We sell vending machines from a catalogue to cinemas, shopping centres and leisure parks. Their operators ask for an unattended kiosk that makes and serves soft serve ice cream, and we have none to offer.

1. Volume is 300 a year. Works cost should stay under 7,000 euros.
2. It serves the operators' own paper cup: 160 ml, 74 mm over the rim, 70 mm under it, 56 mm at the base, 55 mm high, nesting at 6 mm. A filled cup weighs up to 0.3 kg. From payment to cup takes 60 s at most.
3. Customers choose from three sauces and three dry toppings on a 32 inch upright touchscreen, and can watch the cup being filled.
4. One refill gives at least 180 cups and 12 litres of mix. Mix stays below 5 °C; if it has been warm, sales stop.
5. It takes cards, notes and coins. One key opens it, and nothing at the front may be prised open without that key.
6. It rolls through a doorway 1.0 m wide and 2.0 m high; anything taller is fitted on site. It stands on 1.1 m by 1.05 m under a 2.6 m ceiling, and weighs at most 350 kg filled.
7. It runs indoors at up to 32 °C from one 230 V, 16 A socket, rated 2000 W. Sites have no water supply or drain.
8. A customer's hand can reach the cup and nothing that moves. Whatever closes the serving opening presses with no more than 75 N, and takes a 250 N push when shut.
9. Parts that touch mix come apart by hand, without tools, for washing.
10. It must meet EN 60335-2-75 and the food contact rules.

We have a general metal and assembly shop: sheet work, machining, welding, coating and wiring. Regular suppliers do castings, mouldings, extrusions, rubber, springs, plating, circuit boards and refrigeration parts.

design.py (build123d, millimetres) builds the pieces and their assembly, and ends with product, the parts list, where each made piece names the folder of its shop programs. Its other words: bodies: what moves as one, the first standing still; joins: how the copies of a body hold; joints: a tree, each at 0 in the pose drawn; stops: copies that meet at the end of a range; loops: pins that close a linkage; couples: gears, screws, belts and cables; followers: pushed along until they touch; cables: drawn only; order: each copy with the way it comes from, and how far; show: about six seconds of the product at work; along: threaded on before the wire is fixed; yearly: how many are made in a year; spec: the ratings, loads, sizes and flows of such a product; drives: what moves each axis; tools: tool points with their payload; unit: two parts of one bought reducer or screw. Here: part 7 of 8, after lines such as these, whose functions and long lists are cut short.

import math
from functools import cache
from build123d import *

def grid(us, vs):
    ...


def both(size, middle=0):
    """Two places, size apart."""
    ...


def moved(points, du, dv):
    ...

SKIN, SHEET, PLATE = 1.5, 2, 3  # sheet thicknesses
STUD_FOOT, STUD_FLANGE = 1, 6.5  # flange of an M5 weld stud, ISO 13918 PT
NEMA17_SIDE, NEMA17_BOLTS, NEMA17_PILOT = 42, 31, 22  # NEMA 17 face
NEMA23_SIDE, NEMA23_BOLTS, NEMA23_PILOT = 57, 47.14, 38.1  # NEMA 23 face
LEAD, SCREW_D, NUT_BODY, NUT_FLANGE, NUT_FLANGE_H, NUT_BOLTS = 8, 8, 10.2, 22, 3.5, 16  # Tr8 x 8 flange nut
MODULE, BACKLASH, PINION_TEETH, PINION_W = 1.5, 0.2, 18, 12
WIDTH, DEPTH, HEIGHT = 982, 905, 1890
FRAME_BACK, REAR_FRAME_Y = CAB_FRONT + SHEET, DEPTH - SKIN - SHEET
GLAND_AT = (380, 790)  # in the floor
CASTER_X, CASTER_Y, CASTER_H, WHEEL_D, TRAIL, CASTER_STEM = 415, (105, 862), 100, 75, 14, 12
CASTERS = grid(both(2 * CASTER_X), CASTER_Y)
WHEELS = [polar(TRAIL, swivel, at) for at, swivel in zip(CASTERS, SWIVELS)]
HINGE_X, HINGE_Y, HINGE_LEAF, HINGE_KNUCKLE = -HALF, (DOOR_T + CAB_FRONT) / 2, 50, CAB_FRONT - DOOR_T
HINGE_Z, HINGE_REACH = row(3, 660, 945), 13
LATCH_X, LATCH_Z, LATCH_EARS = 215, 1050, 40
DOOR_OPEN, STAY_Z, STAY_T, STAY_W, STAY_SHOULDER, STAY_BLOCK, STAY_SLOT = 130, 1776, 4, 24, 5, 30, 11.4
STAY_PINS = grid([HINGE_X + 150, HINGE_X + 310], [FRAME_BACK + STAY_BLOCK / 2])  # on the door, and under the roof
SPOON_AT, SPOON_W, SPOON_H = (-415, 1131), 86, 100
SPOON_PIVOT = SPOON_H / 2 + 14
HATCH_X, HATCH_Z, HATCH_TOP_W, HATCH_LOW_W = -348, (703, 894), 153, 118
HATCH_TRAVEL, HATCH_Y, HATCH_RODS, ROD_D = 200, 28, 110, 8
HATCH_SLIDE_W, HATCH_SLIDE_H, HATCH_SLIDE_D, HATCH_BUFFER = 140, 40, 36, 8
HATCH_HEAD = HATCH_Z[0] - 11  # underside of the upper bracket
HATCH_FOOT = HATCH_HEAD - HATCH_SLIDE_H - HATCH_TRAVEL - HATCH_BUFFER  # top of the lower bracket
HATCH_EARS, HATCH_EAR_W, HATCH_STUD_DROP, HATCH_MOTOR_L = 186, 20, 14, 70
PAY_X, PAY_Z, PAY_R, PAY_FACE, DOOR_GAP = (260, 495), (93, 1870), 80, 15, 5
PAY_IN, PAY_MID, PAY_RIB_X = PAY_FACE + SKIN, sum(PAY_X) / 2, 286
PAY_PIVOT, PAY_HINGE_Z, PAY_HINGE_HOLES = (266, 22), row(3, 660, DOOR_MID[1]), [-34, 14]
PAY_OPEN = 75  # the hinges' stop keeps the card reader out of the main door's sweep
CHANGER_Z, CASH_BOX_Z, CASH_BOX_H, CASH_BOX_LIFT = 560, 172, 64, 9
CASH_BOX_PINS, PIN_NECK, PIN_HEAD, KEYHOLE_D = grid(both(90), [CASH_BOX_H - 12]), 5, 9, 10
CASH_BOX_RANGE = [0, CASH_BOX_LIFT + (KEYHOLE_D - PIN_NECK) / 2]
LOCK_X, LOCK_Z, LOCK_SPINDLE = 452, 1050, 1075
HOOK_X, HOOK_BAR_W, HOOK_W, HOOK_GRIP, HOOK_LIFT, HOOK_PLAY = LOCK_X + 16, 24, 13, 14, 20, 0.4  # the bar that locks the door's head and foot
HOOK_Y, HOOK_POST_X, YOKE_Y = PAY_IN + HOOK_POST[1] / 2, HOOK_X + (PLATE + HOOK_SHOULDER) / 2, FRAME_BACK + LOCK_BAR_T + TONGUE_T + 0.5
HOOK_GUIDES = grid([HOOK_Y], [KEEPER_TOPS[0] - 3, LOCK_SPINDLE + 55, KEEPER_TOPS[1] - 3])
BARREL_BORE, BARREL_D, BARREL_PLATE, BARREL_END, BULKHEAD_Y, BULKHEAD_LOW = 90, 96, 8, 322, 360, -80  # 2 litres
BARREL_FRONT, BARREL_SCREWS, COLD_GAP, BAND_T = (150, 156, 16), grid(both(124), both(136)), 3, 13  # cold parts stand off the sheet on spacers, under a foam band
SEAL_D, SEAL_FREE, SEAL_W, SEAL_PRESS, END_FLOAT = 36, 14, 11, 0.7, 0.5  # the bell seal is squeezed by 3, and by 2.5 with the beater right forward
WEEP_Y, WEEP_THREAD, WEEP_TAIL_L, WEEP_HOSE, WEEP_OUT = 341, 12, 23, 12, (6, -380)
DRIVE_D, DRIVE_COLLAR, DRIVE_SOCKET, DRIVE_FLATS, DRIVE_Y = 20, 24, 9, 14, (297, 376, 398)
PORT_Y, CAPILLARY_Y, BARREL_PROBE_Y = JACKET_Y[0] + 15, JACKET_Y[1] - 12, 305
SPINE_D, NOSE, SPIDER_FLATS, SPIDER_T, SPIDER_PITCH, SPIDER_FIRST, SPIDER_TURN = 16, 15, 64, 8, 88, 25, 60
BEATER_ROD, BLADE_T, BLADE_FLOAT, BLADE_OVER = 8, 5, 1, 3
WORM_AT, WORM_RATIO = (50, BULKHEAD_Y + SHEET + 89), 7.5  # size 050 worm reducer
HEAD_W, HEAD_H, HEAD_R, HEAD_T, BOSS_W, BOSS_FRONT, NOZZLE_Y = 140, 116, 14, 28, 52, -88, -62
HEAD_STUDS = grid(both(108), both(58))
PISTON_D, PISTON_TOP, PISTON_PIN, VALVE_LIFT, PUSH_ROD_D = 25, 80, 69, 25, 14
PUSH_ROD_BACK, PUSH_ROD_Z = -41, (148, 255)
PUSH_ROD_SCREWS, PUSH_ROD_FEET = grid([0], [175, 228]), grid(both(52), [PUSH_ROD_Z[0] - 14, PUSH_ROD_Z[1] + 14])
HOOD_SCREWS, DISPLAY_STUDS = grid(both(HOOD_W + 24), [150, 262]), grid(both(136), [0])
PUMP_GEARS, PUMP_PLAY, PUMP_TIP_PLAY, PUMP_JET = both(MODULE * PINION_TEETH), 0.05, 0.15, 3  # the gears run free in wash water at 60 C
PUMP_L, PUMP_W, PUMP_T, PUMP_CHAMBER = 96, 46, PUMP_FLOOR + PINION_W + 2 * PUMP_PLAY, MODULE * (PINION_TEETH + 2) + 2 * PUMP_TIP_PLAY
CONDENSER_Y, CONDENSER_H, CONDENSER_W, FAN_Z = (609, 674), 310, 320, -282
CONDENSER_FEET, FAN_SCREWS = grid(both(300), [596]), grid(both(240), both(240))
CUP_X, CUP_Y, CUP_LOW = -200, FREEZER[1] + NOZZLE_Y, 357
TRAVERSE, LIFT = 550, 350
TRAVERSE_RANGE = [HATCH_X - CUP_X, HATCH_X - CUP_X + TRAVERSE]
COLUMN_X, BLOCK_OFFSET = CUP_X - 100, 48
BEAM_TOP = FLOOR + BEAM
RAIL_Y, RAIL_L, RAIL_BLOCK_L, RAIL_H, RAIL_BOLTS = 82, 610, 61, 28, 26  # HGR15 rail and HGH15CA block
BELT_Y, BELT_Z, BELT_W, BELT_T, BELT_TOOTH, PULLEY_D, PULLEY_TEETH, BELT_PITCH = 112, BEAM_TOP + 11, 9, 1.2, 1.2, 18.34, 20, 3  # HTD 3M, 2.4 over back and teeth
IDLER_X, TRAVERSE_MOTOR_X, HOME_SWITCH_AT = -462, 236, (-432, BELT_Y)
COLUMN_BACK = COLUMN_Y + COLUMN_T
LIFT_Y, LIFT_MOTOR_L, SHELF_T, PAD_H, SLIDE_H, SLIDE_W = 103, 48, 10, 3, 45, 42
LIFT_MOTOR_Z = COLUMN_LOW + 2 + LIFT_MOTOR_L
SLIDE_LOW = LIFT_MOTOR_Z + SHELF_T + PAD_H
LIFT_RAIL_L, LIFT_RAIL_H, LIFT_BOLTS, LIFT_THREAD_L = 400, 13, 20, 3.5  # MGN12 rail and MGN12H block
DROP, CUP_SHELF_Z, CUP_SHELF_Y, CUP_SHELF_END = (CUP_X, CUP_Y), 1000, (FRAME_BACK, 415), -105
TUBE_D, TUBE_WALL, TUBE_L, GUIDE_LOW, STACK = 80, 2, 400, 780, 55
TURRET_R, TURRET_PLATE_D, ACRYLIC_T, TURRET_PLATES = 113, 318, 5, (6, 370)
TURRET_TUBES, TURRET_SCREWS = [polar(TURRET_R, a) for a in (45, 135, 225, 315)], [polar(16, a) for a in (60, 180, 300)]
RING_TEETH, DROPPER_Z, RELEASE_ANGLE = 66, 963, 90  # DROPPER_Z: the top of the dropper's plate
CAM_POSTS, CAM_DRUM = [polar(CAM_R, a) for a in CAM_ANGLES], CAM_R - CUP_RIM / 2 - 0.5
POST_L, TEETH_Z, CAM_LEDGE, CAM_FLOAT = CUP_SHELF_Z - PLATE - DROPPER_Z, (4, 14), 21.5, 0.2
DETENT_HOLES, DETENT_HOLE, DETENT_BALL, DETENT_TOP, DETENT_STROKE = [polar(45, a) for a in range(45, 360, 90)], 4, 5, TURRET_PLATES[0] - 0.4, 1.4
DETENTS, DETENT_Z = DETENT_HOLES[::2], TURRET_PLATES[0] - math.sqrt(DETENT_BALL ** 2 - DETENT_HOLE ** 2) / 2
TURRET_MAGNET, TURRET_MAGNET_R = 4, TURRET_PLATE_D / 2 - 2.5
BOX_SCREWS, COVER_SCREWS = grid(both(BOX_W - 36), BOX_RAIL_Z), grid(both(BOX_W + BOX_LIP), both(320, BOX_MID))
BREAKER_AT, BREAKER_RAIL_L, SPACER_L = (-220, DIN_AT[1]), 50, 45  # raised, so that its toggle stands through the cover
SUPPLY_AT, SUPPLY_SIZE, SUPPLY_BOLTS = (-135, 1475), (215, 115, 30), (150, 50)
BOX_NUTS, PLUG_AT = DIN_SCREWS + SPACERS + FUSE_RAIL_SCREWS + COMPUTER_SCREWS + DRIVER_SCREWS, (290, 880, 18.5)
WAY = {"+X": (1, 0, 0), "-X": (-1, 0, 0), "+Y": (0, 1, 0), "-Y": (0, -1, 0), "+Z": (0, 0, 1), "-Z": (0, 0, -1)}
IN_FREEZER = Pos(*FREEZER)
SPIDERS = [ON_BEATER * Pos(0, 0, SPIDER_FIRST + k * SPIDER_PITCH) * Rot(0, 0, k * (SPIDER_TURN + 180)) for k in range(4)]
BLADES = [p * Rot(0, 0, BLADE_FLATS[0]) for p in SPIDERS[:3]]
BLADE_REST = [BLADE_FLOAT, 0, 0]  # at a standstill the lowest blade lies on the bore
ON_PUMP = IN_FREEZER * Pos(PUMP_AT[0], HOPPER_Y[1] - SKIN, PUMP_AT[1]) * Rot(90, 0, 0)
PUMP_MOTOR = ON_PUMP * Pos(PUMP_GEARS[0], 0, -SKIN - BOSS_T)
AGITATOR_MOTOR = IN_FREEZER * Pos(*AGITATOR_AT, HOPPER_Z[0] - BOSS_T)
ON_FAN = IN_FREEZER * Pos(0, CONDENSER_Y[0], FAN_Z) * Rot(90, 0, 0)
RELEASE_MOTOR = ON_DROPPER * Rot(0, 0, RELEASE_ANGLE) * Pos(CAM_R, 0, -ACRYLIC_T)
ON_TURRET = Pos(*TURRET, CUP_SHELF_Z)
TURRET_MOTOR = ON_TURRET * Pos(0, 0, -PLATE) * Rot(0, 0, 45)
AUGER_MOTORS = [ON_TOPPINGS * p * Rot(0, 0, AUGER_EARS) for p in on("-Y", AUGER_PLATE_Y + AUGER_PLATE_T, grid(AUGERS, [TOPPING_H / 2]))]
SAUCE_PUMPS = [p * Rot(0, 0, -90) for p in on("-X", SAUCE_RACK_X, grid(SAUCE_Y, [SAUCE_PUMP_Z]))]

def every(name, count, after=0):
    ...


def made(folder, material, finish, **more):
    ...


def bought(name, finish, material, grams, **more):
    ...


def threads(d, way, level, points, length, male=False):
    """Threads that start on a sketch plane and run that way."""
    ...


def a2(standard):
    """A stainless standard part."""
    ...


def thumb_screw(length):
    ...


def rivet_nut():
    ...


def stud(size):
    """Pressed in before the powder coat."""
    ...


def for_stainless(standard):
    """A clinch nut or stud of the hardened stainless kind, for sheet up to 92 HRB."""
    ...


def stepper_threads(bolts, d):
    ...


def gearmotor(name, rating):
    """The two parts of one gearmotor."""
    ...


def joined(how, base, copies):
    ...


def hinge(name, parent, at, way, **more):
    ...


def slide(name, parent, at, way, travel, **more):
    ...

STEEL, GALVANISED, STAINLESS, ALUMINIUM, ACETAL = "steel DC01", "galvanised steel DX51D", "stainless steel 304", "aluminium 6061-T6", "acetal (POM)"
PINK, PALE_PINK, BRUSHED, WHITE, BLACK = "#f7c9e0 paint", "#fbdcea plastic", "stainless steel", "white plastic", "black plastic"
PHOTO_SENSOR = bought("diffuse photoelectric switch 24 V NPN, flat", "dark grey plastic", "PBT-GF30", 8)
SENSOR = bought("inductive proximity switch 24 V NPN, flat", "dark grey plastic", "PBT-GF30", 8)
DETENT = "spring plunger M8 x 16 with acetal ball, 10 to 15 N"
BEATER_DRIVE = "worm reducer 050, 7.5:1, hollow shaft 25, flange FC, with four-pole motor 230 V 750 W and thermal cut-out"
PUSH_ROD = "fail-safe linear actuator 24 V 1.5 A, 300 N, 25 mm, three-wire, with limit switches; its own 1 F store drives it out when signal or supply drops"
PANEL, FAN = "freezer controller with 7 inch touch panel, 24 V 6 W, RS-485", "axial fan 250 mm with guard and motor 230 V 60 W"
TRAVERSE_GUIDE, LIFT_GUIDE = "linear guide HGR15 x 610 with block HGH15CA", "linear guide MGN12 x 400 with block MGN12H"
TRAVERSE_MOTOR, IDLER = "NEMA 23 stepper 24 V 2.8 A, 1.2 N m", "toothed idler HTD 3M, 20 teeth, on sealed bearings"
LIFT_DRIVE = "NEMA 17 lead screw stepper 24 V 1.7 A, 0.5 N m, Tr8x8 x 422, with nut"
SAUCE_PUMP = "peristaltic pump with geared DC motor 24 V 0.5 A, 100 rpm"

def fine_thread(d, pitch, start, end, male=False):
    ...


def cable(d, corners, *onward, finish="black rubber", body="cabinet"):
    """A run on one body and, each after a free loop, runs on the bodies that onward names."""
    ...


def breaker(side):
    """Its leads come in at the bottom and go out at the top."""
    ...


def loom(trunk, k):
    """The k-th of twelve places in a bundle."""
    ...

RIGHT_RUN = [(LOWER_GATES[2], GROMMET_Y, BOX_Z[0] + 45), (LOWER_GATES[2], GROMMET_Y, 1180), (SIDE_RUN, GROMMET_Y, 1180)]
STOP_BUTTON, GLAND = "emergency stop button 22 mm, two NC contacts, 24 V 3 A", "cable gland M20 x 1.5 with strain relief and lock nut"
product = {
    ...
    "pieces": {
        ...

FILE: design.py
        "Display": bought(PANEL, "dark grey plastic", "ABS", 330, threads=threads(4, "+Y", 0, DISPLAY_STUDS, 10, True)),
        "Display glass": bought(PANEL, "#3c4a66 plastic", "glass", 33),
        "Display nut": {"bought": "ISO4032 M4"},
        "Bay lamp": bought("LED lamp 24 V 3 W", WHITE, "PC", 90),
        "Lamp screw": a2("ISO7380 M4x8"),
        "Cup sensor": PHOTO_SENSOR,
        "Barrel": made("barrel", STAINLESS, BRUSHED),
        "Barrel front": made("barrel_front", STAINLESS, BRUSHED, threads=threads(8, "+Y", 0, HEAD_STUDS, BARREL_PLATE) + threads(5, "+Y", COLD_GAP, BARREL_SCREWS, BARREL_PLATE - COLD_GAP)),
        "Barrel cap": made("barrel_cap", STAINLESS, BRUSHED),
        "Barrel flange": made("barrel_flange", STAINLESS, BRUSHED),
        "Centring ring": made("centring_ring", ALUMINIUM, "aluminium"),
        "Weep tail": bought("hose tail M12 for 9 mm hose", WHITE, "PP", 2, threads=threads(WEEP_THREAD, "-Z", 0, [(0, 0)], 7, True)),
        "Spiral": made("spiral", STAINLESS, BRUSHED),
        "Jacket": made("jacket", STAINLESS, BRUSHED),
        "Jacket ring": made("jacket_ring", STAINLESS, BRUSHED),
        "Port": made("port", STAINLESS, BRUSHED),
        "Feed pipe": made("feed_pipe", STAINLESS, BRUSHED),
        "Barrel probe": bought("surface thermistor probe, NTC 10 k 1%, -40 to 105 C, self-adhesive", "dark grey plastic", "PBT-GF30", 3),
        "Barrel foam": bought("closed-cell insulation band 250 x 13, self-adhesive", "black foam", "foam", 125),
        "Barrel screw": a2("ISO7380 M5x10"),
        "Cold spacer": bought("insulating spacer 5.3 x 10 x 3", BLACK, "PA6-GF30", 0.2),
        "Land seal": bought("food grade silicone sealant bead", "light grey rubber", "silicone", 7),
        "Head switch": bought("reed guard switch 24 V 1 A, flat, closed by its magnet within 15 mm", BLACK, "PBT-GF30", 6),
        "Rear seal": bought(f"bell seal for a 20 mm beater shaft, {SEAL_D} x {SEAL_FREE} free, {SEAL_W} fitted, food grade, 3 bar", "black rubber", "rubber FKM", 6),
        "Drive shaft": made("drive_shaft", STAINLESS, BRUSHED),
        "Spine": made("spine", STAINLESS, BRUSHED),
        "Spider": made("spider", STAINLESS, BRUSHED),
        "Beater rod": made("beater_rod", STAINLESS, BRUSHED),
        "Blade": made("blade", ACETAL, WHITE),
        "Blade pin": a2("ISO2338 5x14"),
        "Rear blade pin": a2("ISO2338 6x14"),
        "End pusher": made("end_pusher", STAINLESS, BRUSHED),
        "Reducer": bought(BEATER_DRIVE, "#7d95b5 paint", "aluminium A380", 2500),
        "Worm wheel": bought(BEATER_DRIVE, "brass", "phosphor bronze", 1100),
        "Drive coupling": made("drive_coupling", STAINLESS, BRUSHED),
        "Drive key": bought("parallel key 8 x 7 x 56 DIN 6885 A", "steel", "steel C45", 24),
        "Coupling washer": bought("large washer 8.4 x 35 x 3", "zinc steel", "mild steel S235", 21),
        "Beater motor": bought(BEATER_DRIVE, "#7d95b5 paint", "aluminium A380", 7500),
        "Worm rotor": bought(BEATER_DRIVE, "steel", "steel C45", 3200),
        "Reducer bolt": {"bought": "ISO4017 M8x20"},
        "Head": made("head", ACETAL, WHITE),
        "Head magnet": bought("switch magnet 12 x 6, sealed in a stainless can", BRUSHED, STAINLESS, 5),
        "Head seal": {"bought": "ORING 96x3", "material": "silicone"},
        "Head stud": a2("ROD M8x50"),
        "Head knob": bought("star knob 32, M8", BLACK, "PA6-GF30", 16, threads=threads(8, "+Z", 0, [(0, 0)], 19.8)),
        "Piston": made("piston", ACETAL, WHITE),
        "Seat seal": {"bought": "ORING 18x2.5", "material": "silicone"},
        "Piston seal": {"bought": "ORING 21x2.5", "material": "silicone"},
        "Star nozzle": made("star_nozzle", ACETAL, WHITE),
        "Nozzle screw": bought("flat knurled thumb screw M4x12 DIN 653", BRUSHED, STAINLESS, 6.5, threads=threads(4, "-Z", 0, [(0, 0)], 12, True)),
        "Push rod case": bought(PUSH_ROD, BLACK, "aluminium 6063-T6", 520, threads=threads(5, "-Y", PUSH_ROD_BACK, PUSH_ROD_SCREWS, 9)),
        "Push rod": bought(PUSH_ROD, BRUSHED, STAINLESS, 90),
        "Piston pin": thumb_screw(25),
        "Push rod bracket": made("push_rod_bracket", STAINLESS, BRUSHED),
        "Push rod screw": a2("ISO7380 M5x10"),
        "Bracket nut": for_stainless("CLINCH M5"),
        "Push rod bracket screw": a2("ISO7380 M5x8"),
        "Nozzle bracket": made("nozzle_bracket", STAINLESS, BRUSHED),
        "Sauce nozzle": made("sauce_nozzle", STAINLESS, BRUSHED),
        "Nozzle bracket screw": a2("ISO7380 M4x6"),
        "Hopper wall": made("hopper_wall", STAINLESS, BRUSHED),
        "Hopper floor": made("hopper_floor", STAINLESS, BRUSHED),
        "Hopper foam": bought("two-part PU insulation foam", "black foam", "foam", 190),
        "Hopper lid": made("hopper_lid", STAINLESS, BRUSHED),
        "Lid knob": bought("star knob 30, M5", BLACK, "PA6-GF30", 12, threads=threads(5, "+Z", 0, [(0, 0)], 18.6)),
        "Lid screw": a2("ISO7380 M5x10"),
        "Level probe": bought("mix level probe 24 V NPN with a thermistor, NTC 10 k 1%, M10 x 1", WHITE, "PP", 18, threads=fine_thread(10, 1, 0, 14, True)),
        "Probe nut": bought("sealing nut M10 x 1", WHITE, "PP", 0.5, threads=fine_thread(10, 1, 0, 5)),
        "Motor boss": made("motor_boss", STAINLESS, BRUSHED),
        "Pump boss": made("pump_boss", STAINLESS, BRUSHED),
        "Boss seal": bought("lip seal 8 x 14 x 4, food grade", "black rubber", "rubber FKM", 1),
        **gearmotor("Agitator", "60 rpm, 1 N m, 0.6 A, with sealed shaft"),
        "Gearmotor screw": a2("ISO4762 M4x8"),
        "Agitator hub": made("agitator_hub", STAINLESS, BRUSHED),
        "Paddle": made("paddle", STAINLESS, BRUSHED),
        **gearmotor("Mix pump", "200 rpm, 0.4 N m, 0.8 A"),
        "Pump body": made("pump_body", STAINLESS, BRUSHED),
        "Pump pinion": made("pinion", ACETAL, WHITE),
        "Pump idler": made("pump_idler", ACETAL, WHITE),
        "Idler pin": a2("ISO2338 8x16"),
        "Pump cover": made("pump_cover", STAINLESS, BRUSHED),
        "Pump seal": bought("O-ring 52 x 2", "#b5482f plastic", "silicone", 0.7),
        "Air elbow": bought("push-in elbow M5 for 4 mm tube, with check, food grade", BRUSHED, STAINLESS, 12, threads=threads(5, "-Z", 0, [(0, 0)], 4.5, True)),
        "Air tube": made("air_tube", STAINLESS, BRUSHED),
        "Air valve": bought("push-in air needle valve for 4 mm tube, food grade", "light grey plastic", ACETAL, 3),
        "Pump outlet": made("pump_outlet", STAINLESS, BRUSHED),
        "Outlet tee": bought("push-in tee for 8 mm tube, food grade", "light grey plastic", ACETAL, 10),
        "Relief valve": bought("relief valve 1 bar with 8 mm stem, food grade", "light grey plastic", ACETAL, 10),
        "Feed plug": made("feed_plug", STAINLESS, BRUSHED),
        "Feed plug seal": {"bought": "ORING 7x1.5", "material": "silicone"},
        "Check valve": bought("push-in check valve for 8 mm tube, with stem, food grade", "light grey plastic", ACETAL, 8),
        "Feed coupler": bought("push-in straight connector for 8 mm tube, food grade", "light grey plastic", ACETAL, 7),
        "Bayonet stud": bought("stainless weld stud with collar 5 x 9", BRUSHED, STAINLESS, 1),
        "Pump stud": bought("weld stud M5x30 ISO 13918", BRUSHED, STAINLESS, 4.5, threads=threads(5, "+Z", STUD_FOOT, [(0, 0)], 30 - STUD_FOOT, True)),
        "Knurled nut": a2("DIN466 M5"),
        "Main compressor": bought("hermetic compressor 1.5 hp 230 V 900 W, R404A, with overload cut-out and rubber mounts", "black paint", STEEL, 19000),
        "Hopper compressor": bought("hermetic compressor 0.25 hp 230 V 160 W, R404A, with overload cut-out and rubber mounts", "black paint", STEEL, 8500),
        "Compressor stud": for_stainless("STUD M6x30"),
        "Compressor nut": a2("ISO7040 M6"),
        "Condenser": bought("finned condenser 320 x 310, two circuits", "dark grey paint", "copper", 4800, threads=threads(5, "+Y", CONDENSER_Y[0], moved(FAN_SCREWS, 0, FAN_Z), 10)),
        "Condenser stud": for_stainless("STUD M6x15"),
        "Condenser nut": a2("ISO7040 M6"),
        "Drier": bought("filter drier 30 g", "copper", "copper", 70),
        "Pressure switch": bought("high-pressure cut-out 28 bar, NC, 24 V 1 A", "brass", "brass CW617N", 40),
        "Fan frame": bought(FAN, "black paint", STEEL, 1500),
        "Fan rotor": bought(FAN, "black paint", STEEL, 900),
        "Fan screw": {"bought": "ISO4762 M5x10"},
        "Main discharge pipe": made("main_discharge_pipe", "copper", "copper"),
        "Main suction pipe": made("main_suction_pipe", "copper", "copper"),
        "Accumulator": bought("suction accumulator 50 x 130 with oil return, 3/8 inch sockets and M5 foot", "copper", "copper", 260, threads=threads(5, "+Y", COLD_GAP - PORT_Y, [(0, 0)], 10)),
        "Riser pipe": made("riser_pipe", "copper", "copper"),
        "Hopper discharge pipe": made("hopper_discharge_pipe", "copper", "copper"),
        "Hopper coil": made("hopper_coil", "copper", "copper"),
        "Coil elbow": bought("copper elbow 3/8 inch", "copper", "copper", 8),
        "Wall coil": made("wall_coil", "copper", "copper"),
        "Accumulator foam": bought("closed-cell insulation jacket 50 x 130 x 9, slit, self-adhesive", "black foam", "foam", 18),
        **{f"{name} sleeve": bought(f"closed-cell pipe insulation 10 x 9, slit, {length} long", "black foam", "foam", grams)
           for name, length, grams in (("Riser", 200, 7), ("Main suction", 610, 20), ("Hopper suction", 440, 14))},
        "Beam": made("beam", "aluminium 6063-T6", "aluminium"),
        "Beam screw": a2("ISO4762 M6x16"),
        "Traverse rail": bought(TRAVERSE_GUIDE, "steel", "bearing steel 100Cr6", 885),
        "Traverse block": bought(TRAVERSE_GUIDE, "steel", "bearing steel 100Cr6", 180, threads=threads(4, "-Z", RAIL_H, grid(both(RAIL_BOLTS), both(RAIL_BOLTS)), 5)),
        "Traverse rail screw": a2("ISO4762 M4x16"),
        "Buffer": bought("rubber buffer 15 x 18 with M4 stud", "black rubber", "rubber NR", 6, threads=threads(4, "-Z", 0, [(0, 0)], 8, True)),
        "Traverse motor plate": made("traverse_motor_plate", STAINLESS, BRUSHED),
        "Motor plate screw": a2("ISO7380 M5x10"),
        "Traverse motor": bought(TRAVERSE_MOTOR, "black paint", STEEL, 680, threads=stepper_threads(NEMA23_BOLTS, 4)),
        "Traverse shaft": bought(TRAVERSE_MOTOR, BRUSHED, STAINLESS, 20),
        "Traverse motor screw": a2("ISO4762 M4x8"),
        "Pulley": bought("timing pulley HTD 3M, 20 teeth, bore 6.35", "aluminium", ALUMINIUM, 12, threads=threads(3, "+X", 3.2, [(0, -4.5)], 5.5)),
        "Pulley set screw": a2("ISO4026 M3x6"),
        "Idler": bought(IDLER, "aluminium", ALUMINIUM, 9),
        "Idler sleeve": bought(IDLER, "steel", "bearing steel 100Cr6", 10),
        "Idler screw": a2("ISO7380 M5x30"),
        "Belt": bought("timing belt HTD 1455-3M-9", "black rubber", "rubber CR", 32),
        "Traverse switch": SENSOR,
        "Carriage": made("carriage", ALUMINIUM, "aluminium"),
        "Carriage screw": a2("ISO4762 M4x12"),
        "Chain end": bought("end bracket with strain relief for cable chain 10 x 10", BLACK, "PA6-GF30", 3),
        "Sunk screw": a2("ISO10642 M3x8"),
        "Belt anchor": made("belt_anchor", ALUMINIUM, "aluminium"),
        "Anchor screw": a2("ISO4762 M4x16"),
        "Belt clamp": made("belt_clamp", STAINLESS, BRUSHED),
        "Clamp screw": a2("ISO4762 M3x12"),
        "Column": made("column", ALUMINIUM, "aluminium"),
        "Column screw": a2("ISO4762 M5x20"),
        "Motor shelf": made("motor_shelf", ALUMINIUM, "aluminium"),
        "Top block": made("top_block", ALUMINIUM, "aluminium"),
        "Column end screw": a2("ISO10642 M4x20"),
        "Lift pad": {"bought": "FOOT 10x3"},
        "Lift rail": bought(LIFT_GUIDE, BRUSHED, "stainless steel 420", 260),
        "Lift block": bought(LIFT_GUIDE, BRUSHED, "stainless steel 420", 54, threads=threads(3, "-Z", LIFT_RAIL_H, grid(both(LIFT_BOLTS), both(LIFT_BOLTS)), LIFT_THREAD_L)),
        "Lift rail screw": a2("ISO4762 M3x10"),
        "Lift motor": bought(LIFT_DRIVE, "black paint", STEEL, 340, threads=stepper_threads(NEMA17_BOLTS, 3)),
        "Lift lead screw": bought(LIFT_DRIVE, BRUSHED, STAINLESS, 180),
        "Lift motor screw": a2("ISO7380 M3x14"),
        "Lift bearing outer": {"bought": "BEARING 688"},
        "Lift bearing inner": {"bought": "BEARING 688"},
        "Lift switch": SENSOR,
        "Lift slide": made("lift_slide", ALUMINIUM, "aluminium"),
        "Slide screw": a2("ISO4762 M3x30"),
        "Lift nut": bought(LIFT_DRIVE, BLACK, ACETAL, 3),
        "Cup holder": made("cup_holder", STAINLESS, BRUSHED),
        "Holder screw": a2("ISO4762 M4x12"),
        "Cup seat": made("cup_seat", ACETAL, WHITE),
        "Cup": bought("paper cup 160 ml", "#c77fc0 paint", "card", 5, prop=True),
        "Drip trough": made("drip_trough", STAINLESS, BRUSHED),
        "Trough end": made("trough_end", STAINLESS, BRUSHED),
        "Cup shelf": made("cup_shelf", STEEL, PINK),
        "Dropper plate": made("dropper_plate", "acrylic", "clear"),
        "Guide tube": made("guide_tube", "acrylic", "clear"),
        "Entry ring": made("entry_ring", ACETAL, WHITE),
        "Cup ring": made("cup_ring", ACETAL, WHITE),
        "Cup cam": made("cup_cam", ACETAL, WHITE),
        "Cam post": made("cam_post", STAINLESS, BRUSHED),
        "Post stud": stud("M5x50"),
        "Post washer": a2("ISO7089 M5"),
        "Post nut": a2("ISO7040 M5"),
        **gearmotor("Release", "40 rpm, 1 N m, 0.5 A, with home switch"),
        "Release pinion": made("pinion", ACETAL, WHITE),
        "Release motor screw": a2("ISO4762 M4x12"),
        "Release motor nut": a2("ISO4032 M4"),
        **gearmotor("Turret", "10 rpm, 3 N m, 0.5 A"),
        "Turret motor stud": stud("M4x12"),
        "Turret motor nut": a2("ISO10511 M4"),
        "Turret sensor": bought("Hall switch 24 V NPN, flat", "dark grey plastic", "PBT-GF30", 8),
        "Turret magnet": bought(f"cube magnet {TURRET_MAGNET} mm, N42, nickel plated", "steel", "magnet NdFeB", 0.5),
        "Detent": bought(DETENT, BRUSHED, STAINLESS, 4, threads=threads(8, "-Z", 0, [(0, 0)], 16, True)),
        "Detent ball": bought(DETENT, WHITE, ACETAL, 0.1),
        "Detent nut": a2("ISO4035 M8"),
        "Turret hub": made("turret_hub", ALUMINIUM, "aluminium"),
        "Turret set screw": a2("ISO4026 M4x8"),
        "Turret plate": made("turret_plate", "acrylic", "clear"),
        "Turret screw": a2("ISO7380 M4x10"),
        "Cup tube": made("cup_tube", "acrylic", "clear"),
        "Cup stack": bought("stack of 55 paper cups 160 ml", "#c77fc0 paint", "card", 275, prop=True),
        "Topping shelf": made("topping_shelf", STEEL, PINK),
        "Topping block": made("topping_block", ACETAL, WHITE),
        "Topping knob": bought("star knob 30 with stainless stud M5x65", BLACK, STAINLESS, 22, threads=threads(5, "-Z", 0, [(0, 0)], 65, True)),
        "Topping cover": made("topping_cover", "acrylic", "clear"),
        "Topping cover screw": thumb_screw(16),
        "Auger plate": made("auger_plate", "mild steel S235", PINK),
        "Topping pin": a2("ISO2338 6x24"),
        **gearmotor("Auger", "60 rpm, 1 N m, 0.6 A"),
        "Auger hub": made("auger_hub", STAINLESS, BRUSHED),
        "Auger nose": made("auger_nose", STAINLESS, BRUSHED),
        "Auger": made("auger", STAINLESS, BRUSHED),
        "Canister": made("canister", "acrylic", "clear"),
        "Canister lid": made("canister_lid", ACETAL, WHITE),
        "Canister seal": {"bought": "ORING 59.5x2.5", "material": "silicone"},
        "Funnel": made("funnel", STAINLESS, BRUSHED),
        "Funnel front": made("funnel_front", STAINLESS, BRUSHED),
        "Funnel spout": made("funnel_spout", STAINLESS, BRUSHED),
        "Sauce rack": made("sauce_rack", STEEL, PINK),
        "Sauce rack nut": {"bought": "CLINCH M4"},
        "Bottle holder": made("bottle_holder", STEEL, PINK),
        "Sauce bottle": bought("sauce bottle 650 ml with cap and suction tube", "#e9e2d6 plastic", "PP", 70),
        "Sauce pump": bought(SAUCE_PUMP, "#3b6fb6 plastic", "PP", 330),
        "Sauce pump rotor": bought(SAUCE_PUMP, WHITE, ACETAL, 20),
        "Sauce pump screw": a2("ISO7380 M4x8"),
        "Box rail": made("box_rail", "mild steel S235", PINK),
        "Electrical box": made("electrical_box", GALVANISED, "zinc steel"),
        "Box nut": {"bought": "CLINCH M4"},
        "Box rail nut": rivet_nut(),
        "Box screw": {"bought": "ISO7380 M5x16"},
        "Grommet": bought("open grommet 50 x 58", "black rubber", "rubber EPDM", 5),
        "Roof grommet": bought("sealing grommet 3 x 12", "black rubber", "rubber EPDM", 1),
        "Loom clip": bought("self-adhesive bundle clip 52", WHITE, "PA6", 6),
        "Box cover": made("box_cover", GALVANISED, "zinc steel"),
        "Cover screw": {"bought": "ISO7380 M4x6"},
        "Stop button": bought(STOP_BUTTON, "#c8201c plastic", "PA6", 45, threads=fine_thread(22, 1, 0, -14, True)),
        "Stop button nut": bought("ring nut M22 x 1", BLACK, "PA6", 2, threads=fine_thread(22, 1, 0, 5)),
        "Service key": bought("key switch 22 mm, hold to run, 24 V 3 A", BLACK, "PA6", 50, threads=fine_thread(22, 1, 0, -14, True)),
        "DIN rail": bought("top-hat rail 35 x 7.5 x 260, EN 60715", "zinc steel", GALVANISED, 90),
        "DIN rail screw": {"bought": "ISO7380 M4x6"},
        "Spacer": bought("hex spacer M4 x 45, male and female", "zinc steel", "free-cutting steel 11SMnPb30", 14,
                         threads=threads(4, "-Z", 0, [(0, 0)], 6, True) + threads(4, "-Z", SPACER_L, [(0, 0)], 8)),
        "Breaker rail": bought("top-hat rail 35 x 7.5 x 50, EN 60715", "zinc steel", GALVANISED, 17),
        "Breaker": bought("two-pole main switch and circuit breaker (RCBO) 230 V, C16 A, 30 mA, rail clip", WHITE, "PA6", 220),
        "Terminal block": bought("distribution terminals 230 V with earth, rail clip", "light grey plastic", "PA6", 140),
        "Fuse block": bought("distribution terminals 24 V with fuses of 10 A, 7.5 A and 3 A, rail clip", "light grey plastic", "PA6", 100),
        "Door relay": bought("two-pole relay 16 A, 24 V coil 2 W, rail clip", WHITE, "PA6", 110),
        "Contactor": bought("two-pole contactor 25 A, 24 V coil 4 W, rail clip", WHITE, "PA6", 230),
        "Current relay": bought("adjustable current relay 230 V 1 to 10 A, rail clip", WHITE, "PA6", 70),
        "Power supply": bought("switching power supply 230 V to 24 V 14.6 A with fuse", "aluminium", "aluminium 5052-H32", 760, threads=threads(4, "+Z", 0, grid(*map(both, SUPPLY_BOLTS)), 5)),
        "Unit screw": {"bought": "ISO7380 M4x6"},
        "Computer": bought("fanless industrial computer 24 V 20 W with MDB port and 4G modem", "black paint", "aluminium 6063-T6", 950),
        "Stepper driver": bought("stepper driver 24 V 4.2 A, step and direction", "black paint", "aluminium 6063-T6", 230),
        "Hatch driver": bought("stepper driver 24 V, 0.1 to 1 A, step and direction", "black paint", "aluminium 6063-T6", 230),
        "Control board": made("control_board", "FR4", "green plastic"),
        "Standoff": {"bought": "STANDOFF M3x10"},
        "Board screw": {"bought": "ISO7380 M3x6"},
        "Earth stud": for_stainless("STUD M5x10"),
        "Panel earth stud": stud("M5x10"),
        "Earth lug": bought("ring terminal M5", "tin", "copper", 0.4),
        "Earth nut": a2("ISO7040 M5"),
        "Gland": bought(GLAND, "dark grey plastic", "PA6", 11, threads=fine_thread(20, 1.5, 0, -10, True)),
        "Gland nut": bought("lock nut M20 x 1.5", "dark grey plastic", "PA6", 2, threads=fine_thread(20, 1.5, 0, 5)),
        "Mains plug": bought("mains plug CEE 7/7, 230 V 16 A", BLACK, "PVC", 45),
    },
    "bodies": {
        "cabinet": ["Floor-1"],
        **{f"wheel {k + 1}": [f"Caster wheel-{k + 1}"] for k in range(len(CASTERS))},
        "main door": ["Door face-1", *every("Door skirt", 2), "Door frame-1", *every("Frame nut", 6, 10), "LED edge-1", "Lead bush-1", *every("Hinge door leaf", 3), *every("Door leaf screw", 6),
                      "Door gasket-1", "Stay lug-1", "Stay screw-1", "Stay nut-1", "Door magnet-1", "Panel earth stud-3", "Earth lug-5", "Earth nut-5",
                      "Screen-1", "Screen glass-1", "Screen seal-1", *every("Screen bracket", 2), *every("Screen screw", 4), *every("Screen stud", 4), *every("Screen nut", 4),
                      "Window gasket-1", "Window pane-1", *every("Window stud", 6), *every("Window washer", 6), *every("Window nut", 6), *every("Shutter guide", 2), *every("Guide stud", 6), *every("Guide nut", 6),
                      "Spoon hinge-1", "Spoon box-1", *every("Door stud", 10), *every("Spoon box nut", 2), *every("Spoon box nut", 4, 2),
                      *every("Hatch tunnel", 2), *every("Hatch bracket", 2), *every("Hatch bracket nut", 4), *every("Hatch rod", 2), *every("Hatch buffer", 2), *every("Hatch rod screw", 2),
                      *every("Hatch rod screw", 2, 2), "Hatch motor-1", *every("Hatch motor screw", 4), *every("Hatch sensor", 2), "Sensor screw-1", "Short sensor screw-1"],
        "stay": ["Door stay-1"],
        "latch": ["Latch cam-1"],
        "spoon flap": ["Spoon flap-1", "Spoon hinge leaf-1"],
        "hatch": ["Hatch slide-1", "Shutter-1", "Safety edge-1", *every("Shutter screw", 2), "Hatch nut-1", *every("Lead nut screw", 2)],
        "hatch rotor": ["Hatch lead screw-1"],
        "pay door": ["Pay face-1", "Pay skirt-1", "Pay rib-1", *every("Pay hinge leaf", 3), "Note acceptor-1", "Card reader-1", "Reader glass-1", "Coin plate-1", "Coin bezel-1", "Coin lever-1",
                     "Coin changer-1", "Return cup-1", "Lock-1", *every("Door stud", 10, 10), *every("Pay unit nut", 10), *every("Cash box stud", 2), *every("Pay unit nut", 6, 10),
                     *every("Hook post", 3), *every("Hook screw", 3), "Pay frame-1", "Pay gasket-1", "Door magnet-2", "Panel earth stud-4", "Earth lug-6", "Earth nut-6"],
        "lock": ["Lock handle-1"],
        "hook bar": ["Hook bar-1"],
        "cash box": ["Cash box-1"],
        "beater": ["Worm wheel-1", "Drive coupling-1", "Drive key-1", "Coupling washer-1", "Reducer bolt-5", "Drive shaft-1", "Rear seal-1", "Spine-1", *every("Spider", 4),
                   *every("Beater rod", 2), *every("Blade pin", 4), *every("Rear blade pin", 4), "End pusher-1"],
        **{f"blade {k}": [f"Blade-{k}"] for k in (1, 2, 3)},
        "beater rotor": ["Worm rotor-1"],
        "valve": ["Push rod-1", "Piston-1", "Seat seal-1", "Piston seal-1", "Piston pin-1"],
        "agitator": ["Agitator shaft-1", "Agitator hub-1", "Paddle-1"],
        "mix pump": ["Mix pump shaft-1", "Pump pinion-1"],
        "pump idler": ["Pump idler-1"],
        "fan": ["Fan rotor-1"],
        "traverse": ["Traverse block-1", "Carriage-1", "Chain end-2", *every("Sunk screw", 4)[2:], *every("Carriage screw", 4), "Belt anchor-1", *every("Anchor screw", 2), "Belt clamp-1", *every("Clamp screw", 4),
                     "Column-1", *every("Column screw", 3), "Motor shelf-1", "Top block-1", *every("Column end screw", 2), *every("Column end screw", 2, 2), *every("Lift pad", 2),
                     "Lift rail-1", *every("Lift rail screw", 8), "Lift motor-1", *every("Lift motor screw", 4), "Lift bearing outer-1", "Lift switch-1", "Sensor screw-5"],
        "traverse rotor": ["Traverse shaft-1", "Pulley-1", "Pulley set screw-1"],
        "idler": ["Idler-1"],
        "lift": ["Lift block-1", "Lift slide-1", *every("Slide screw", 4), "Lift nut-1", *every("Lead nut screw", 2, 2), "Cup holder-1", *every("Holder screw", 4),
                 "Cup seat-1", "Cup-1"],
        "lift rotor": ["Lift lead screw-1", "Lift bearing inner-1"],
        "cup release": ["Release shaft-1", "Release pinion-1"],
        "cup ring": ["Cup ring-1"],
        **{f"cam {k + 1}": [f"Cup cam-{k + 1}"] for k in range(len(CAM_POSTS))},
        "turret": ["Turret shaft-1", "Turret hub-1", "Turret set screw-1", *every("Turret plate", 2), *every("Turret screw", 3), *every("Turret magnet", 4), *every("Cup tube", 4)],
        **{f"stack {k}": [f"Cup stack-{k}"] for k in (1, 2, 3)},
        **{f"detent {k}": [f"Detent ball-{k}"] for k in (1, 2)},
        **{f"auger {k}": [f"Auger shaft-{k}", f"Auger hub-{k}", f"Auger nose-{k}", f"Auger-{k}"] for k in (1, 2, 3)},
        **{f"sauce pump {k}": [f"Sauce pump rotor-{k}"] for k in (1, 2, 3)},
    },
    "joins": [
        # Screws in tapped holes and plain nuts take thread locker; those in or through plastics do not, nor the hand screws and knobs that are undone for cleaning.
        # Cabinet: MIG welds, closed along the outer seams and ground flush there
        *joined("weld", "Floor-1", [*every("Side wall", 2), *every("Caster rail", 2), *every("Floor beam", 2), "Front frame-1"]),
        *joined("press", "Floor-1", every("Floor nut", 7)),
        *joined("weld", "Roof-1", [*every("Side wall", 2), "Front frame-1", "Rear frame-1", "Stay block-1"]),
        *joined("press", "Roof-1", every("Cabinet stud", 4)),
        *joined("weld", "Front frame-1", [*every("Side wall", 2), "Lock bar-1", "Stay block-1", "Cabinet post-1"]),
        *[[keeper, sheet, "weld"] for keeper in every("Keeper", 2) for sheet in ("Front frame-1", "Side wall-2")],
        *[[f"Cabinet post-{k + 1}", f"Side wall-{k}", "weld"] for k in (1, 2)],
        *joined("weld", "Rear frame-1", every("Side wall", 2)),
        *joined("press", "Rear frame-1", [*every("Frame nut", 10), *every("Door switch stud", 6)[4:]]),
        *joined("magnet", "Rear panel-1", [*every("Vent mesh", 2), "Upper mesh-1"]),
        ["Vent mesh-3", "Floor-1", "magnet"],
        *joined("glue", "Rear panel-1", ["Duct seal-1", "Door magnet-3"]),
        *[[f"Caster nut-{k + 1}", f"Caster rail-{k % 2 + 1}", "weld"] for k in range(len(CASTERS))],
        # Sign: solvent cement
        *joined("glue", "Sign rim-1", ["Sign face-1", "Sign back-1"]),
        ["Sign lamp-1", "Sign back-1", "glue"],
        # Doors: laser welds on the visible seams; spot welds on the spoon flap
        *joined("weld", "Door face-1", [*every("Door skirt", 2), "Stay lug-1"]),
        *joined("press", "Door face-1", [*every("Screen stud", 4), *every("Window stud", 6), *every("Door stud", 10), *every("Guide stud", 6), "Panel earth stud-3"]),
        *joined("weld", "Door frame-1", [*every("Door skirt", 2), "Stay lug-1"]),
        ["Stay lug-1", "Door skirt-1", "weld"],
        *joined("weld", "Pay frame-1", ["Pay skirt-1", "Pay rib-1"]),
        *joined("weld", "Booth-1", ["Side wall-1", "Front frame-1", "Booth floor-1"]),
        *joined("weld", "Booth floor-1", ["Side wall-1", "Booth drain-1"]),
        ["Waste can-1", "Floor-1", "rests"],
        ["Safety edge-1", "Shutter-1", "glue"],
        ["Sensor nut-1", "Booth-1", "press"],
        *joined("press", "Front frame-1", [*every("Latch nut", 2), *every("Door switch stud", 4)]),
        *joined("glue", "Door frame-1", ["Door gasket-1", "Door magnet-1"]),
        *joined("glue", "Pay frame-1", ["Pay gasket-1", "Door magnet-2"]),
        *joined("glue", "Window gasket-1", ["Door face-1", "Window pane-1"]),
        ["Screen seal-1", "Door face-1", "glue"],
        *joined("weld", "Pay face-1", ["Pay skirt-1", "Pay rib-1", *every("Pay hinge leaf", 3), *every("Cash box stud", 2)]),

        *[[post, sheet, "weld"] for post in every("Hook post", 3) for sheet in ("Pay face-1", "Pay skirt-1")],
        *joined("press", "Pay face-1", [*every("Door stud", 10, 10), "Panel earth stud-4"]),
        ["Spoon flap-1", "Spoon hinge leaf-1", "weld"],
        ["LED edge-1", "Door face-1", "glue"],
        *joined("press", "Door frame-1", every("Frame nut", 6, 10)),
        *[[f"Hatch buffer-{k}", f"Hatch rod-{k}", "press"] for k in (1, 2)],
        # Freezer: TIG welds; stud welds in the hopper
        *joined("weld", "Freezer base-1", ["Freezer front-1", *every("Freezer post", 2)]),
        *joined("weld", "Freezer deck-1", ["Freezer front-1", *every("Freezer post", 2), "Bulkhead-1", "Hopper wall-1"]),
        *joined("weld", "Hopper floor-1", ["Hopper wall-1", "Motor boss-1", "Feed pipe-1", *every("Bayonet stud", 2)]),
        *joined("weld", "Hopper wall-1", ["Pump boss-1", *every("Pump stud", 2)]),
        *joined("weld", "Barrel-1", ["Barrel front-1", "Barrel cap-1", *every("Jacket ring", 2), "Spiral-1", "Feed pipe-1"]),
        ["Pump outlet-1", "Pump body-1", "weld"],
        *joined("weld", "Jacket-1", [*every("Jacket ring", 2), "Port-1"]),
        ["Barrel flange-1", "Barrel cap-1", "weld"],
        *joined("weld", "Spine-1", ["Drive shaft-1", *every("Spider", 4), "End pusher-1"]),
        *[[rod, spider, "weld"] for rod in every("Beater rod", 2) for spider in every("Spider", len(SPIDERS))],
        *[[f"{pin}-{k + 1}", f"Spider-{k + 1}", "weld"] for pin in ("Blade pin", "Rear blade pin") for k in range(len(SPIDERS))],
        ["Paddle-1", "Agitator hub-1", "weld"],
        ["Paddle-1", "Agitator shaft-1", "rests"],
        *joined("weld", "Nozzle bracket-1", every("Sauce nozzle", 3)),
        *joined("solder", "Main compressor-1", ["Main discharge pipe-1", "Main suction pipe-1"]),
        *joined("solder", "Hopper compressor-1", ["Hopper discharge pipe-1", "Hopper coil-1"]),
        *joined("solder", "Condenser-1", ["Main discharge pipe-1", "Hopper discharge pipe-1", *every("Drier", 2), "Pressure switch-1"]),
        *joined("solder", "Accumulator-1", ["Main suction pipe-1", "Riser pipe-1"]),
        ["Riser pipe-1", "Port-1", "solder"],
        *joined("solder", "Coil elbow-1", ["Hopper coil-1", "Wall coil-1"]),
        ["Wall coil-1", "Hopper wall-1", "solder"],
        ["Hopper coil-1", "Hopper floor-1", "solder"],
        ["Display glass-1", "Display-1", "glue"],
        ["Barrel foam-1", "Jacket-1", "glue"],
        ["Hopper foam-1", "Hopper wall-1", "glue"],
        *[[f"{foam}-1", f"{cold}-1", "glue"] for foam, cold in (("Accumulator foam", "Accumulator"), ("Riser sleeve", "Riser pipe"), ("Main suction sleeve", "Main suction pipe"),
                                                               ("Hopper suction sleeve", "Hopper coil"), ("Land seal", "Barrel front"))],
        ["Head magnet-1", "Head-1", "press"],
        ["Barrel probe-1", "Barrel-1", "glue"],
        ["Rear seal-1", "Drive shaft-1", "press"],
        *[[seal, boss, "press"] for seal, boss in zip(every("Boss seal", 2), ("Motor boss-1", "Pump boss-1"))],
        *joined("press", "Freezer base-1", [*every("Compressor stud", 8), *every("Condenser stud", 2)]),
        *joined("press", "Freezer front-1", [*every("Bracket nut", 4), *every("Freezer front nut", 8), "Sensor nut-2", *every("Side nut", 3), *every("Side nut", 3, 6)]),
        *joined("press", "Freezer post-1", every("Side nut", 3, 3)),
        *joined("press", "Freezer post-2", every("Side nut", 3, 9)),
        ["Idler pin-1", "Pump body-1", "press"],
        *joined("press", "Outlet tee-1", ["Check valve-1", "Relief valve-1"]),
        *joined("press", "Air tube-1", ["Air elbow-1", "Air valve-1"]),
        ["Check valve-1", "Pump outlet-1", "press"],
        ["Feed coupler-1", "Feed plug-1", "press"],
        # The bayonet holds the feed plug against the barrel's pressure, 24 N at 3 bar; its squeezed ring keeps it from turning
        ["Feed plug seal-1", "Feed pipe-1", "press"],
        ["Hopper lid-1", "Hopper wall-1", "rests"],
        # Cup carrier
        ["Lift pad-1", "Motor shelf-1", "glue"],
        ["Lift pad-2", "Top block-1", "glue"],
        ["Lift bearing outer-1", "Top block-1", "glue"],
        ["Lift bearing inner-1", "Lift lead screw-1", "press"],  # a push fit on the thread's crests, which only steadies the screw
        *joined("weld", "Drip trough-1", every("Trough end", 2)),
        ["Cup-1", "Cup seat-1", "rests"],
        ["Drip trough-1", "Floor-1", "rests"],
        # Dispensers: MIG welds on the walls, TIG on stainless, gap-filling cement on acrylic
        *joined("weld", "Cup shelf-1", ["Side wall-1", "Front frame-1", "Cabinet post-2"]),
        *joined("press", "Cup shelf-1", [*every("Post stud", 6), *every("Turret motor stud", 2)]),
        *joined("weld", "Cabinet post-3", ["Topping shelf-1", "Sauce rack-1"]),
        *joined("press", "Sauce rack-1", every("Sauce rack nut", 6)),
        *joined("glue", "Turret plate-1", every("Turret magnet", 4)),
        *joined("weld", "Side wall-2", ["Topping shelf-1", "Sauce rack-1", "Bottle holder-1"]),
        ["Funnel front-1", "Funnel-1", "weld"],
        *joined("weld", "Funnel spout-1", ["Funnel-1", "Funnel front-1"]),
        ["Auger plate-1", "Topping shelf-1", "weld"],
        *joined("press", "Auger plate-1", every("Topping pin", 2)),
        *joined("press", "Topping shelf-1", [*every("Bracket nut", 2, 4), *every("Cabinet stud", 2, 4)]),
        *[[f"{name}-{k}", f"Auger nose-{k}", "weld"] for name in ("Auger", "Auger hub") for k in (1, 2, 3)],
        ["Guide tube-1", "Dropper plate-1", "glue"],
        *[[tube, plate, "glue"] for tube in every("Cup tube", len(TURRET_TUBES)) for plate in every("Turret plate", len(TURRET_PLATES))],
        # A squeezed ring holds each canister in its seat, with some 40 N; it twists out by hand
        *[[f"Canister seal-{k}", other, "press"] for k in (1, 2, 3) for other in (f"Canister-{k}", "Topping block-1")],
        *[[f"Canister lid-{k}", f"Canister-{k}", "rests"] for k in (1, 2, 3)],
        *joined("rests", "Sauce rack-1", every("Sauce bottle", 3)),
        # Electrics
        *[[f"Box rail nut-{k + 1}", f"Box rail-{k % 2 + 1}", "crimp"] for k in range(len(BOX_SCREWS))],
        *[[rail, wall, "weld"] for rail in every("Box rail", 2) for wall in every("Side wall", 2)],
        *joined("press", "Electrical box-1", [*every("Standoff", 9), *every("Box nut", 20), "Earth stud-1"]),
        ["Earth stud-2", "Freezer deck-1", "press"],
        ["Panel earth stud-1", "Roof-1", "press"],
        ["Panel earth stud-2", "Rear panel-1", "press"],
        *joined("clamp", "DIN rail-1", ["Terminal block-1", *every("Contactor", 4), "Current relay-1", "Door relay-1"]),
        ["Fuse block-1", "Breaker rail-2", "clamp"],
        ["Breaker-1", "Breaker rail-1", "clamp"],
        *[[clip, wall, "glue"] for clip, wall in zip(every("Loom clip", 10), 4 * ["Side wall-1"] + 2 * ["Side wall-2"] + 4 * ["Roof-1"])],
        *joined("press", "Electrical box-1", every("Grommet", 4)),
        *[[f"{name} grommet-1", f"{sheet}-1", "press"] for name, sheet in (
            ("Roof", "Roof"), ("Front", "Freezer front"), ("Bulkhead", "Bulkhead"), ("Deck", "Freezer deck"), ("Booth", "Booth floor"))],
        ["Lead bush-1", "Door face-1", "press"],
        ["Front grommet-2", "Freezer front-1", "press"],
    ],
    "joints": [
        *[hinge(f"wheel {k}", "cabinet", (x, y, WHEEL_D / 2), "+Y", holds_by=[f"Caster-{k}", f"Caster wheel-{k}"]) for k, (x, y) in enumerate(WHEELS, 1)],
        hinge("latch", "cabinet", (LATCH_X, FRAME_BACK, LATCH_Z), "+Y", range=[0, 90], holds_by=["Latch body-1", "Latch cam-1"]),
        hinge("main door", "cabinet", (HINGE_X, HINGE_Y, HINGE_Z[1]), "-Z", range=[0, DOOR_OPEN], after={"latch": 90}, holds_by="hand"),
        hinge("stay", "main door", (*STAY_PINS[0], STAY_Z + STAY_T / 2), "+Z"),
        hinge("spoon flap", "main door", (SPOON_AT[0], SKIN + 4, SPOON_AT[1] + SPOON_PIVOT), "+X", range=[0, 55], holds_by=["Spoon hinge-1", "Spoon hinge leaf-1"]),
        slide("hatch", "main door", (HATCH_X, HATCH_Y, HATCH_HEAD - HATCH_SLIDE_H / 2), "-Z", [0, HATCH_TRAVEL]),
        hinge("hatch rotor", "main door", (HATCH_X, HATCH_Y, HATCH_FOOT - HATCH_MOTOR_L / 2), "+Z"),
        hinge("pay door", "cabinet", (*PAY_PIVOT, PAY_HINGE_Z[1]), "-Z", range=[0, PAY_OPEN], after={"lock": 90}, holds_by="hand"),
        hinge("lock", "pay door", (LOCK_X, PAY_FACE, LOCK_SPINDLE), "+Y", range=[0, 90], holds_by=["Lock-1", "Lock handle-1"]),
        slide("hook bar", "pay door", (HOOK_X + PLATE / 2, *HOOK_GUIDES[1]), "+Z", [0, HOOK_LIFT]),
        slide("cash box", "pay door", (PAY_MID, PAY_IN, CASH_BOX_Z + CASH_BOX_PINS[0][1]), "+Z", CASH_BOX_RANGE, lifts_off=True),
        hinge("beater", "cabinet", (IN_FREEZER * Pos(0, DRIVE_Y[1], 0)).position, "+Y"),
        *[slide(f"blade {k}", "beater", (p * Pos(SPIDER_FLATS / 2, 0, SPIDER_PITCH / 2)).position, tuple(p.x_axis.direction), [-out, BLADE_FLOAT - out], holds_by="load")
          for k, (p, out) in enumerate(zip(BLADES, BLADE_REST), 1)],
        hinge("beater rotor", "cabinet", (IN_FREEZER * Pos(*WORM_AT, 90)).position, "+Z"),
        slide("valve", "cabinet", (IN_FREEZER * Pos(0, NOZZLE_Y, 0)).position, "+Z", [0, VALVE_LIFT]),
        hinge("agitator", "cabinet", AGITATOR_MOTOR.position, "+Z"),
        hinge("mix pump", "cabinet", PUMP_MOTOR.position, "+Y"),
        hinge("pump idler", "cabinet", (ON_PUMP * Pos(PUMP_GEARS[1], 0, PUMP_T / 2)).position, "+Y"),
        hinge("fan", "cabinet", (ON_FAN * Pos(0, 0, 55)).position, "-Y"),
        slide("traverse", "cabinet", (COLUMN_X + BLOCK_OFFSET, RAIL_Y, BEAM_TOP + 10), "+X", TRAVERSE_RANGE),
        hinge("traverse rotor", "cabinet", (TRAVERSE_MOTOR_X, BELT_Y, BEAM_TOP), "+Z"),
        hinge("idler", "cabinet", (IDLER_X, BELT_Y, BELT_Z + BELT_W / 2), "+Z"),
        slide("lift", "traverse", (COLUMN_X, COLUMN_BACK + 5, SLIDE_LOW + SLIDE_H / 2), "+Z", [0, LIFT]),
        hinge("lift rotor", "traverse", (COLUMN_X, LIFT_Y, LIFT_MOTOR_Z), "+Z"),
        hinge("cup release", "cabinet", RELEASE_MOTOR.position, "+Z"),
        hinge("cup ring", "cabinet", (*DROP, DROPPER_Z + TEETH_Z[1] / 2), "+Z"),
        *[hinge(f"cam {k + 1}", "cabinet", (x, y, DROPPER_Z + POST_L / 2), "+Z") for k, (x, y) in enumerate(moved(CAM_POSTS, *DROP))],
        hinge("turret", "cabinet", TURRET_MOTOR.position, "+Z"),
        *[slide(f"detent {k}", "cabinet", (ON_TURRET * Pos(*at, DETENT_Z)).position, "-Z", [0, DETENT_STROKE]) for k, at in enumerate(DETENTS, 1)],
        *[slide(f"stack {k + 1}", "turret", (ON_TURRET * Pos(*at, TUBE_L / 2)).position, "+Z", [0, TUBE_L + 10], comes_out=True) for k, at in enumerate(TURRET_TUBES[:3])],
        *[hinge(f"auger {k + 1}", "cabinet", p.position, "+Y") for k, p in enumerate(AUGER_MOTORS)],
        *[hinge(f"sauce pump {k + 1}", "cabinet", p.position, "+X") for k, p in enumerate(SAUCE_PUMPS)],
    ],
    "stops": [
        {"joint": "main door", "at": DOOR_OPEN, "between": ["Door stay-1", "Stay screw-2"]},
        {"joint": "pay door", "at": PAY_OPEN, "between": ["Pay hinge leaf-2", "Pay hinge-2"]},
        *[{"joint": "hook bar", "at": at, "between": ["Hook bar-1", "Hook screw-2"]} for at in (0, HOOK_LIFT)],
        *[{"joint": "cash box", "at": at, "between": ["Cash box-1", "Cash box stud-1"]} for at in CASH_BOX_RANGE],
        {"joint": "hatch", "at": 0, "between": ["Hatch slide-1", "Hatch bracket-1"]},
        {"joint": "hatch", "at": HATCH_TRAVEL, "between": ["Hatch slide-1", "Hatch buffer-1"]},
        {"joint": "spoon flap", "at": 0, "between": ["Spoon flap-1", "Door face-1"]},
        *[{"joint": f"blade {k}", "at": at - out, "between": [f"Blade-{k}", stop]} for k, out in enumerate(BLADE_REST, 1) for at, stop in ((0, f"Spider-{k}"), (BLADE_FLOAT, "Barrel-1"))],
        {"joint": "valve", "at": 0, "between": ["Piston-1", "Star nozzle-1"]},
        {"joint": "valve", "at": VALVE_LIFT, "between": ["Piston-1", "Push rod case-1"]},
        {"joint": "traverse", "at": TRAVERSE_RANGE[0], "between": ["Traverse block-1", "Buffer-1"]},
        {"joint": "traverse", "at": TRAVERSE_RANGE[1], "between": ["Traverse block-1", "Buffer-2"]},
        {"joint": "lift", "at": 0, "between": ["Lift slide-1", "Lift pad-1"]},
        {"joint": "lift", "at": LIFT, "between": ["Lift slide-1", "Lift pad-2"]},
        *[{"joint": f"stack {k}", "at": 0, "between": [f"Cup stack-{k}", "Cup shelf-1"]} for k in (1, 2, 3)],
    ],
    "loops": [
        {"between": ["stay", "cabinet"], "type": "slot", "at": [*STAY_PINS[1], STAY_Z + STAY_T / 2], "axis": WAY["+Z"], "along": WAY["+X"]},
        {"between": ["hook bar", "lock"], "type": "slot", "at": [LOCK_X, YOKE_Y + PLATE / 2, LOCK_SPINDLE - HOOK_LIFT], "axis": WAY["+Y"], "along": WAY["+X"]},
    ],
    "couples": [
        {"follows": "hatch rotor", "drive": "hatch", "ratio": 360 / LEAD, "between": ["Hatch lead screw-1", "Hatch nut-1"], "unit": True},
        {"follows": "beater rotor", "drive": "beater", "ratio": WORM_RATIO, "between": ["Worm rotor-1", "Worm wheel-1"], "unit": True},
        {"follows": "pump idler", "drive": "mix pump", "ratio": -1, "between": ["Pump idler-1", "Pump pinion-1"]},
        {"follows": "traverse rotor", "drive": "traverse", "ratio": -360 / (PULLEY_TEETH * BELT_PITCH), "between": ["Pulley-1", "Belt anchor-1"], "belt": "Belt-1"},
        {"follows": "idler", "drive": "traverse rotor", "between": ["Idler-1", "Pulley-1"], "belt": "Belt-1"},
        {"follows": "lift rotor", "drive": "lift", "ratio": -360 / LEAD, "between": ["Lift lead screw-1", "Lift nut-1"], "unit": True},
        {"follows": "cup ring", "drive": "cup release", "ratio": -PINION_TEETH / RING_TEETH, "between": ["Cup ring-1", "Release pinion-1"]},
        *[{"follows": f"cam {k + 1}", "drive": "cup ring", "ratio": -RING_TEETH / PINION_TEETH, "between": [f"Cup cam-{k + 1}", "Cup ring-1"]} for k in range(len(CAM_POSTS))],
    ],
    "followers": [{"joint": f"detent {k}", "between": [f"Detent ball-{k}", "Turret plate-1"], "toward": -1} for k in (1, 2)],
    "drives": [
        # The shutter turns back at 10 N on its safety edge, and its motor, held to 0.28 A, stalls at 35 N; at rest its brake holds over 300 N
        {"joint": "hatch", "by": ["Hatch motor-1", "Hatch lead screw-1"], "rated": 17, "peak": 35, "speed": 80, "brake": True},
        {"joint": "beater", "by": ["Beater motor-1", "Worm rotor-1"], "rated": 32, "peak": 65, "speed": 1120},
        {"joint": "valve", "by": ["Push rod case-1", "Push rod-1"], "rated": 300, "peak": 400, "speed": 20},
        {"joint": "agitator", "by": ["Agitator motor-1", "Agitator shaft-1"], "rated": 1, "peak": 2.5, "speed": 360},
        {"joint": "mix pump", "by": ["Mix pump motor-1", "Mix pump shaft-1"], "rated": 0.4, "peak": 1, "speed": 1200},
        {"joint": "fan", "by": ["Fan frame-1", "Fan rotor-1"], "rated": 0.2, "peak": 0.3, "speed": 8100},
        {"joint": "traverse", "by": ["Traverse motor-1", "Traverse shaft-1"], "rated": 85, "peak": 125, "speed": 250},
        {"joint": "lift", "by": ["Lift motor-1", "Lift lead screw-1"], "rated": 80, "peak": 190, "speed": 100},
        {"joint": "cup release", "by": ["Release motor-1", "Release shaft-1"], "rated": 1, "peak": 2.5, "speed": 240},
        {"joint": "turret", "by": ["Turret motor-1", "Turret shaft-1"], "rated": 3, "peak": 6, "speed": 60},
        *[{"joint": f"auger {k}", "by": [f"Auger motor-{k}", f"Auger shaft-{k}"], "rated": 1, "peak": 2.5, "speed": 360} for k in (1, 2, 3)],
        *[{"joint": f"sauce pump {k}", "by": [f"Sauce pump-{k}", f"Sauce pump rotor-{k}"], "rated": 0.4, "peak": 1, "speed": 600} for k in (1, 2, 3)],
    ],
    "tools": [
        {"on": "Cup seat-1", "at": [CUP_X, CUP_Y, CUP_LOW], "payload_kg": 0.3},
    ],
    # Rails
    #   230 V 11 A: plug, gland, breaker, terminals. Contactor 1: main compressor 4.5 A, its coil in series with the high-pressure cut-out;
    #     2: hopper compressor 0.9 A, which waits while the cylinder freezes; the second poles of both feed the fan, 0.3 A;
    #     3: beater 4.8 A, through the current relay that tells when the product is firm: at 647 W, where the board stops the main compressor. The power supply takes 1.7 A.
    #     Earth: a stud each in the box, the freezer, the roof, the rear panel and both doors, and each mains motor's third core.
    #   24 V 14.6 A from the power supply to a fuse block of its own, apart from the mains terminals:
    #     7.5 A, always on: computer 0.8 A, screen 1.9 A, payment units 1.3 A (MDB), and the board's logic terminal 1 A
    #       (5 V 0.5 A converter, sensors, freezer display, coil 2).
    #     3 A, always on: LED edge 1.7 A, sign 0.4 A, and the stop circuit 0.3 A.
    #     10 A, drives, 7 A at most, through contactor 4: the board's drives terminal, with coils 1 and 3, so that the cylinder never freezes
    #       round a still beater; and on through the door relay, the stepper drivers (1: lift 1.7 A and 3: traverse 2.8 A, on drivers for 4.2 A peak; 2: hatch 0.28 A, on one for 1 A).
    # Stop circuit: the stop button's first contact feeds the switches of both doors and the rear panel, in series with the door relay's coil.
    #   That relay's second pole, or the service key while it is held, pulls contactor 4 in: with a door open the freezer can be drained,
    #   washed and primed, and carrier and hatch stay dead. The button's second contact lies in coil 2's lead, so it stops every motor;
    #   an open door leaves the hopper's cooling on.
    # Control terminals: the coils, the door relay's second pole and the current relay's dry contact have their own, apart from the main poles.
    #   A2 of coils 1 to 3 goes back to the board's switch; A2 of coil 4 and of the door relay to the power supply's 0 V terminal.
    # Head switch: the drives rail reaches coils 1 and 3 only through its contact (0.35 A). With the head off, neither the key nor the
    #   controller can start the beater or the main compressor. Those two coils, and the switch, have plugs of their own that fit no unguarded socket.
    #   The plugs of the hatch's two sensors and of its soft edge have a shape each, which fits no other socket.
    # Board: one 2.5 A switch each for release and turret (0.5 A), mix pump (0.8 A), agitator and augers (0.6 A), sauce pumps (0.5 A),
    #   the hatch's brake (0.2 A), coils 1 to 3, and the valve's signal beside its standing supply (1.5 A); the bay lamp on the drives rail;
    #   eleven switch inputs, ten of them through shift registers that also read the drives rail and the head switch;
    #   RS-485 to the freezer display; RS-232 to the computer; step and direction to each driver. The pulses for lift and traverse
    #   return through the hatch's shut sensor, so both hold still while the hatch is open. The lift homes first, downward, and then the traverse.
    #   Two analogue inputs read the thermistors of hopper and cylinder to 0.1 C. The display sets and shows both, and the computer logs them;
    #   the hopper is held at 2 to 4 C, and mix that has been over 5 C blocks sales at once.
    #   Each cable below names its socket, and has all the cores that its load needs. There are no encoders.
    "cables": [
        # Mains and earth
        cable(8, breaker(-1) + loom(RIGHT_RUN[:2], 3) + [(*GLAND_AT, 1180), (*GLAND_AT, PLUG_AT[2]), (PLUG_AT[0] - 70, GLAND_AT[1], PLUG_AT[2]),
                  (PLUG_AT[0] - 70, DEPTH + 60, PLUG_AT[2]), (PLUG_AT[0], DEPTH + 60, PLUG_AT[2]), PLUG_AT]),
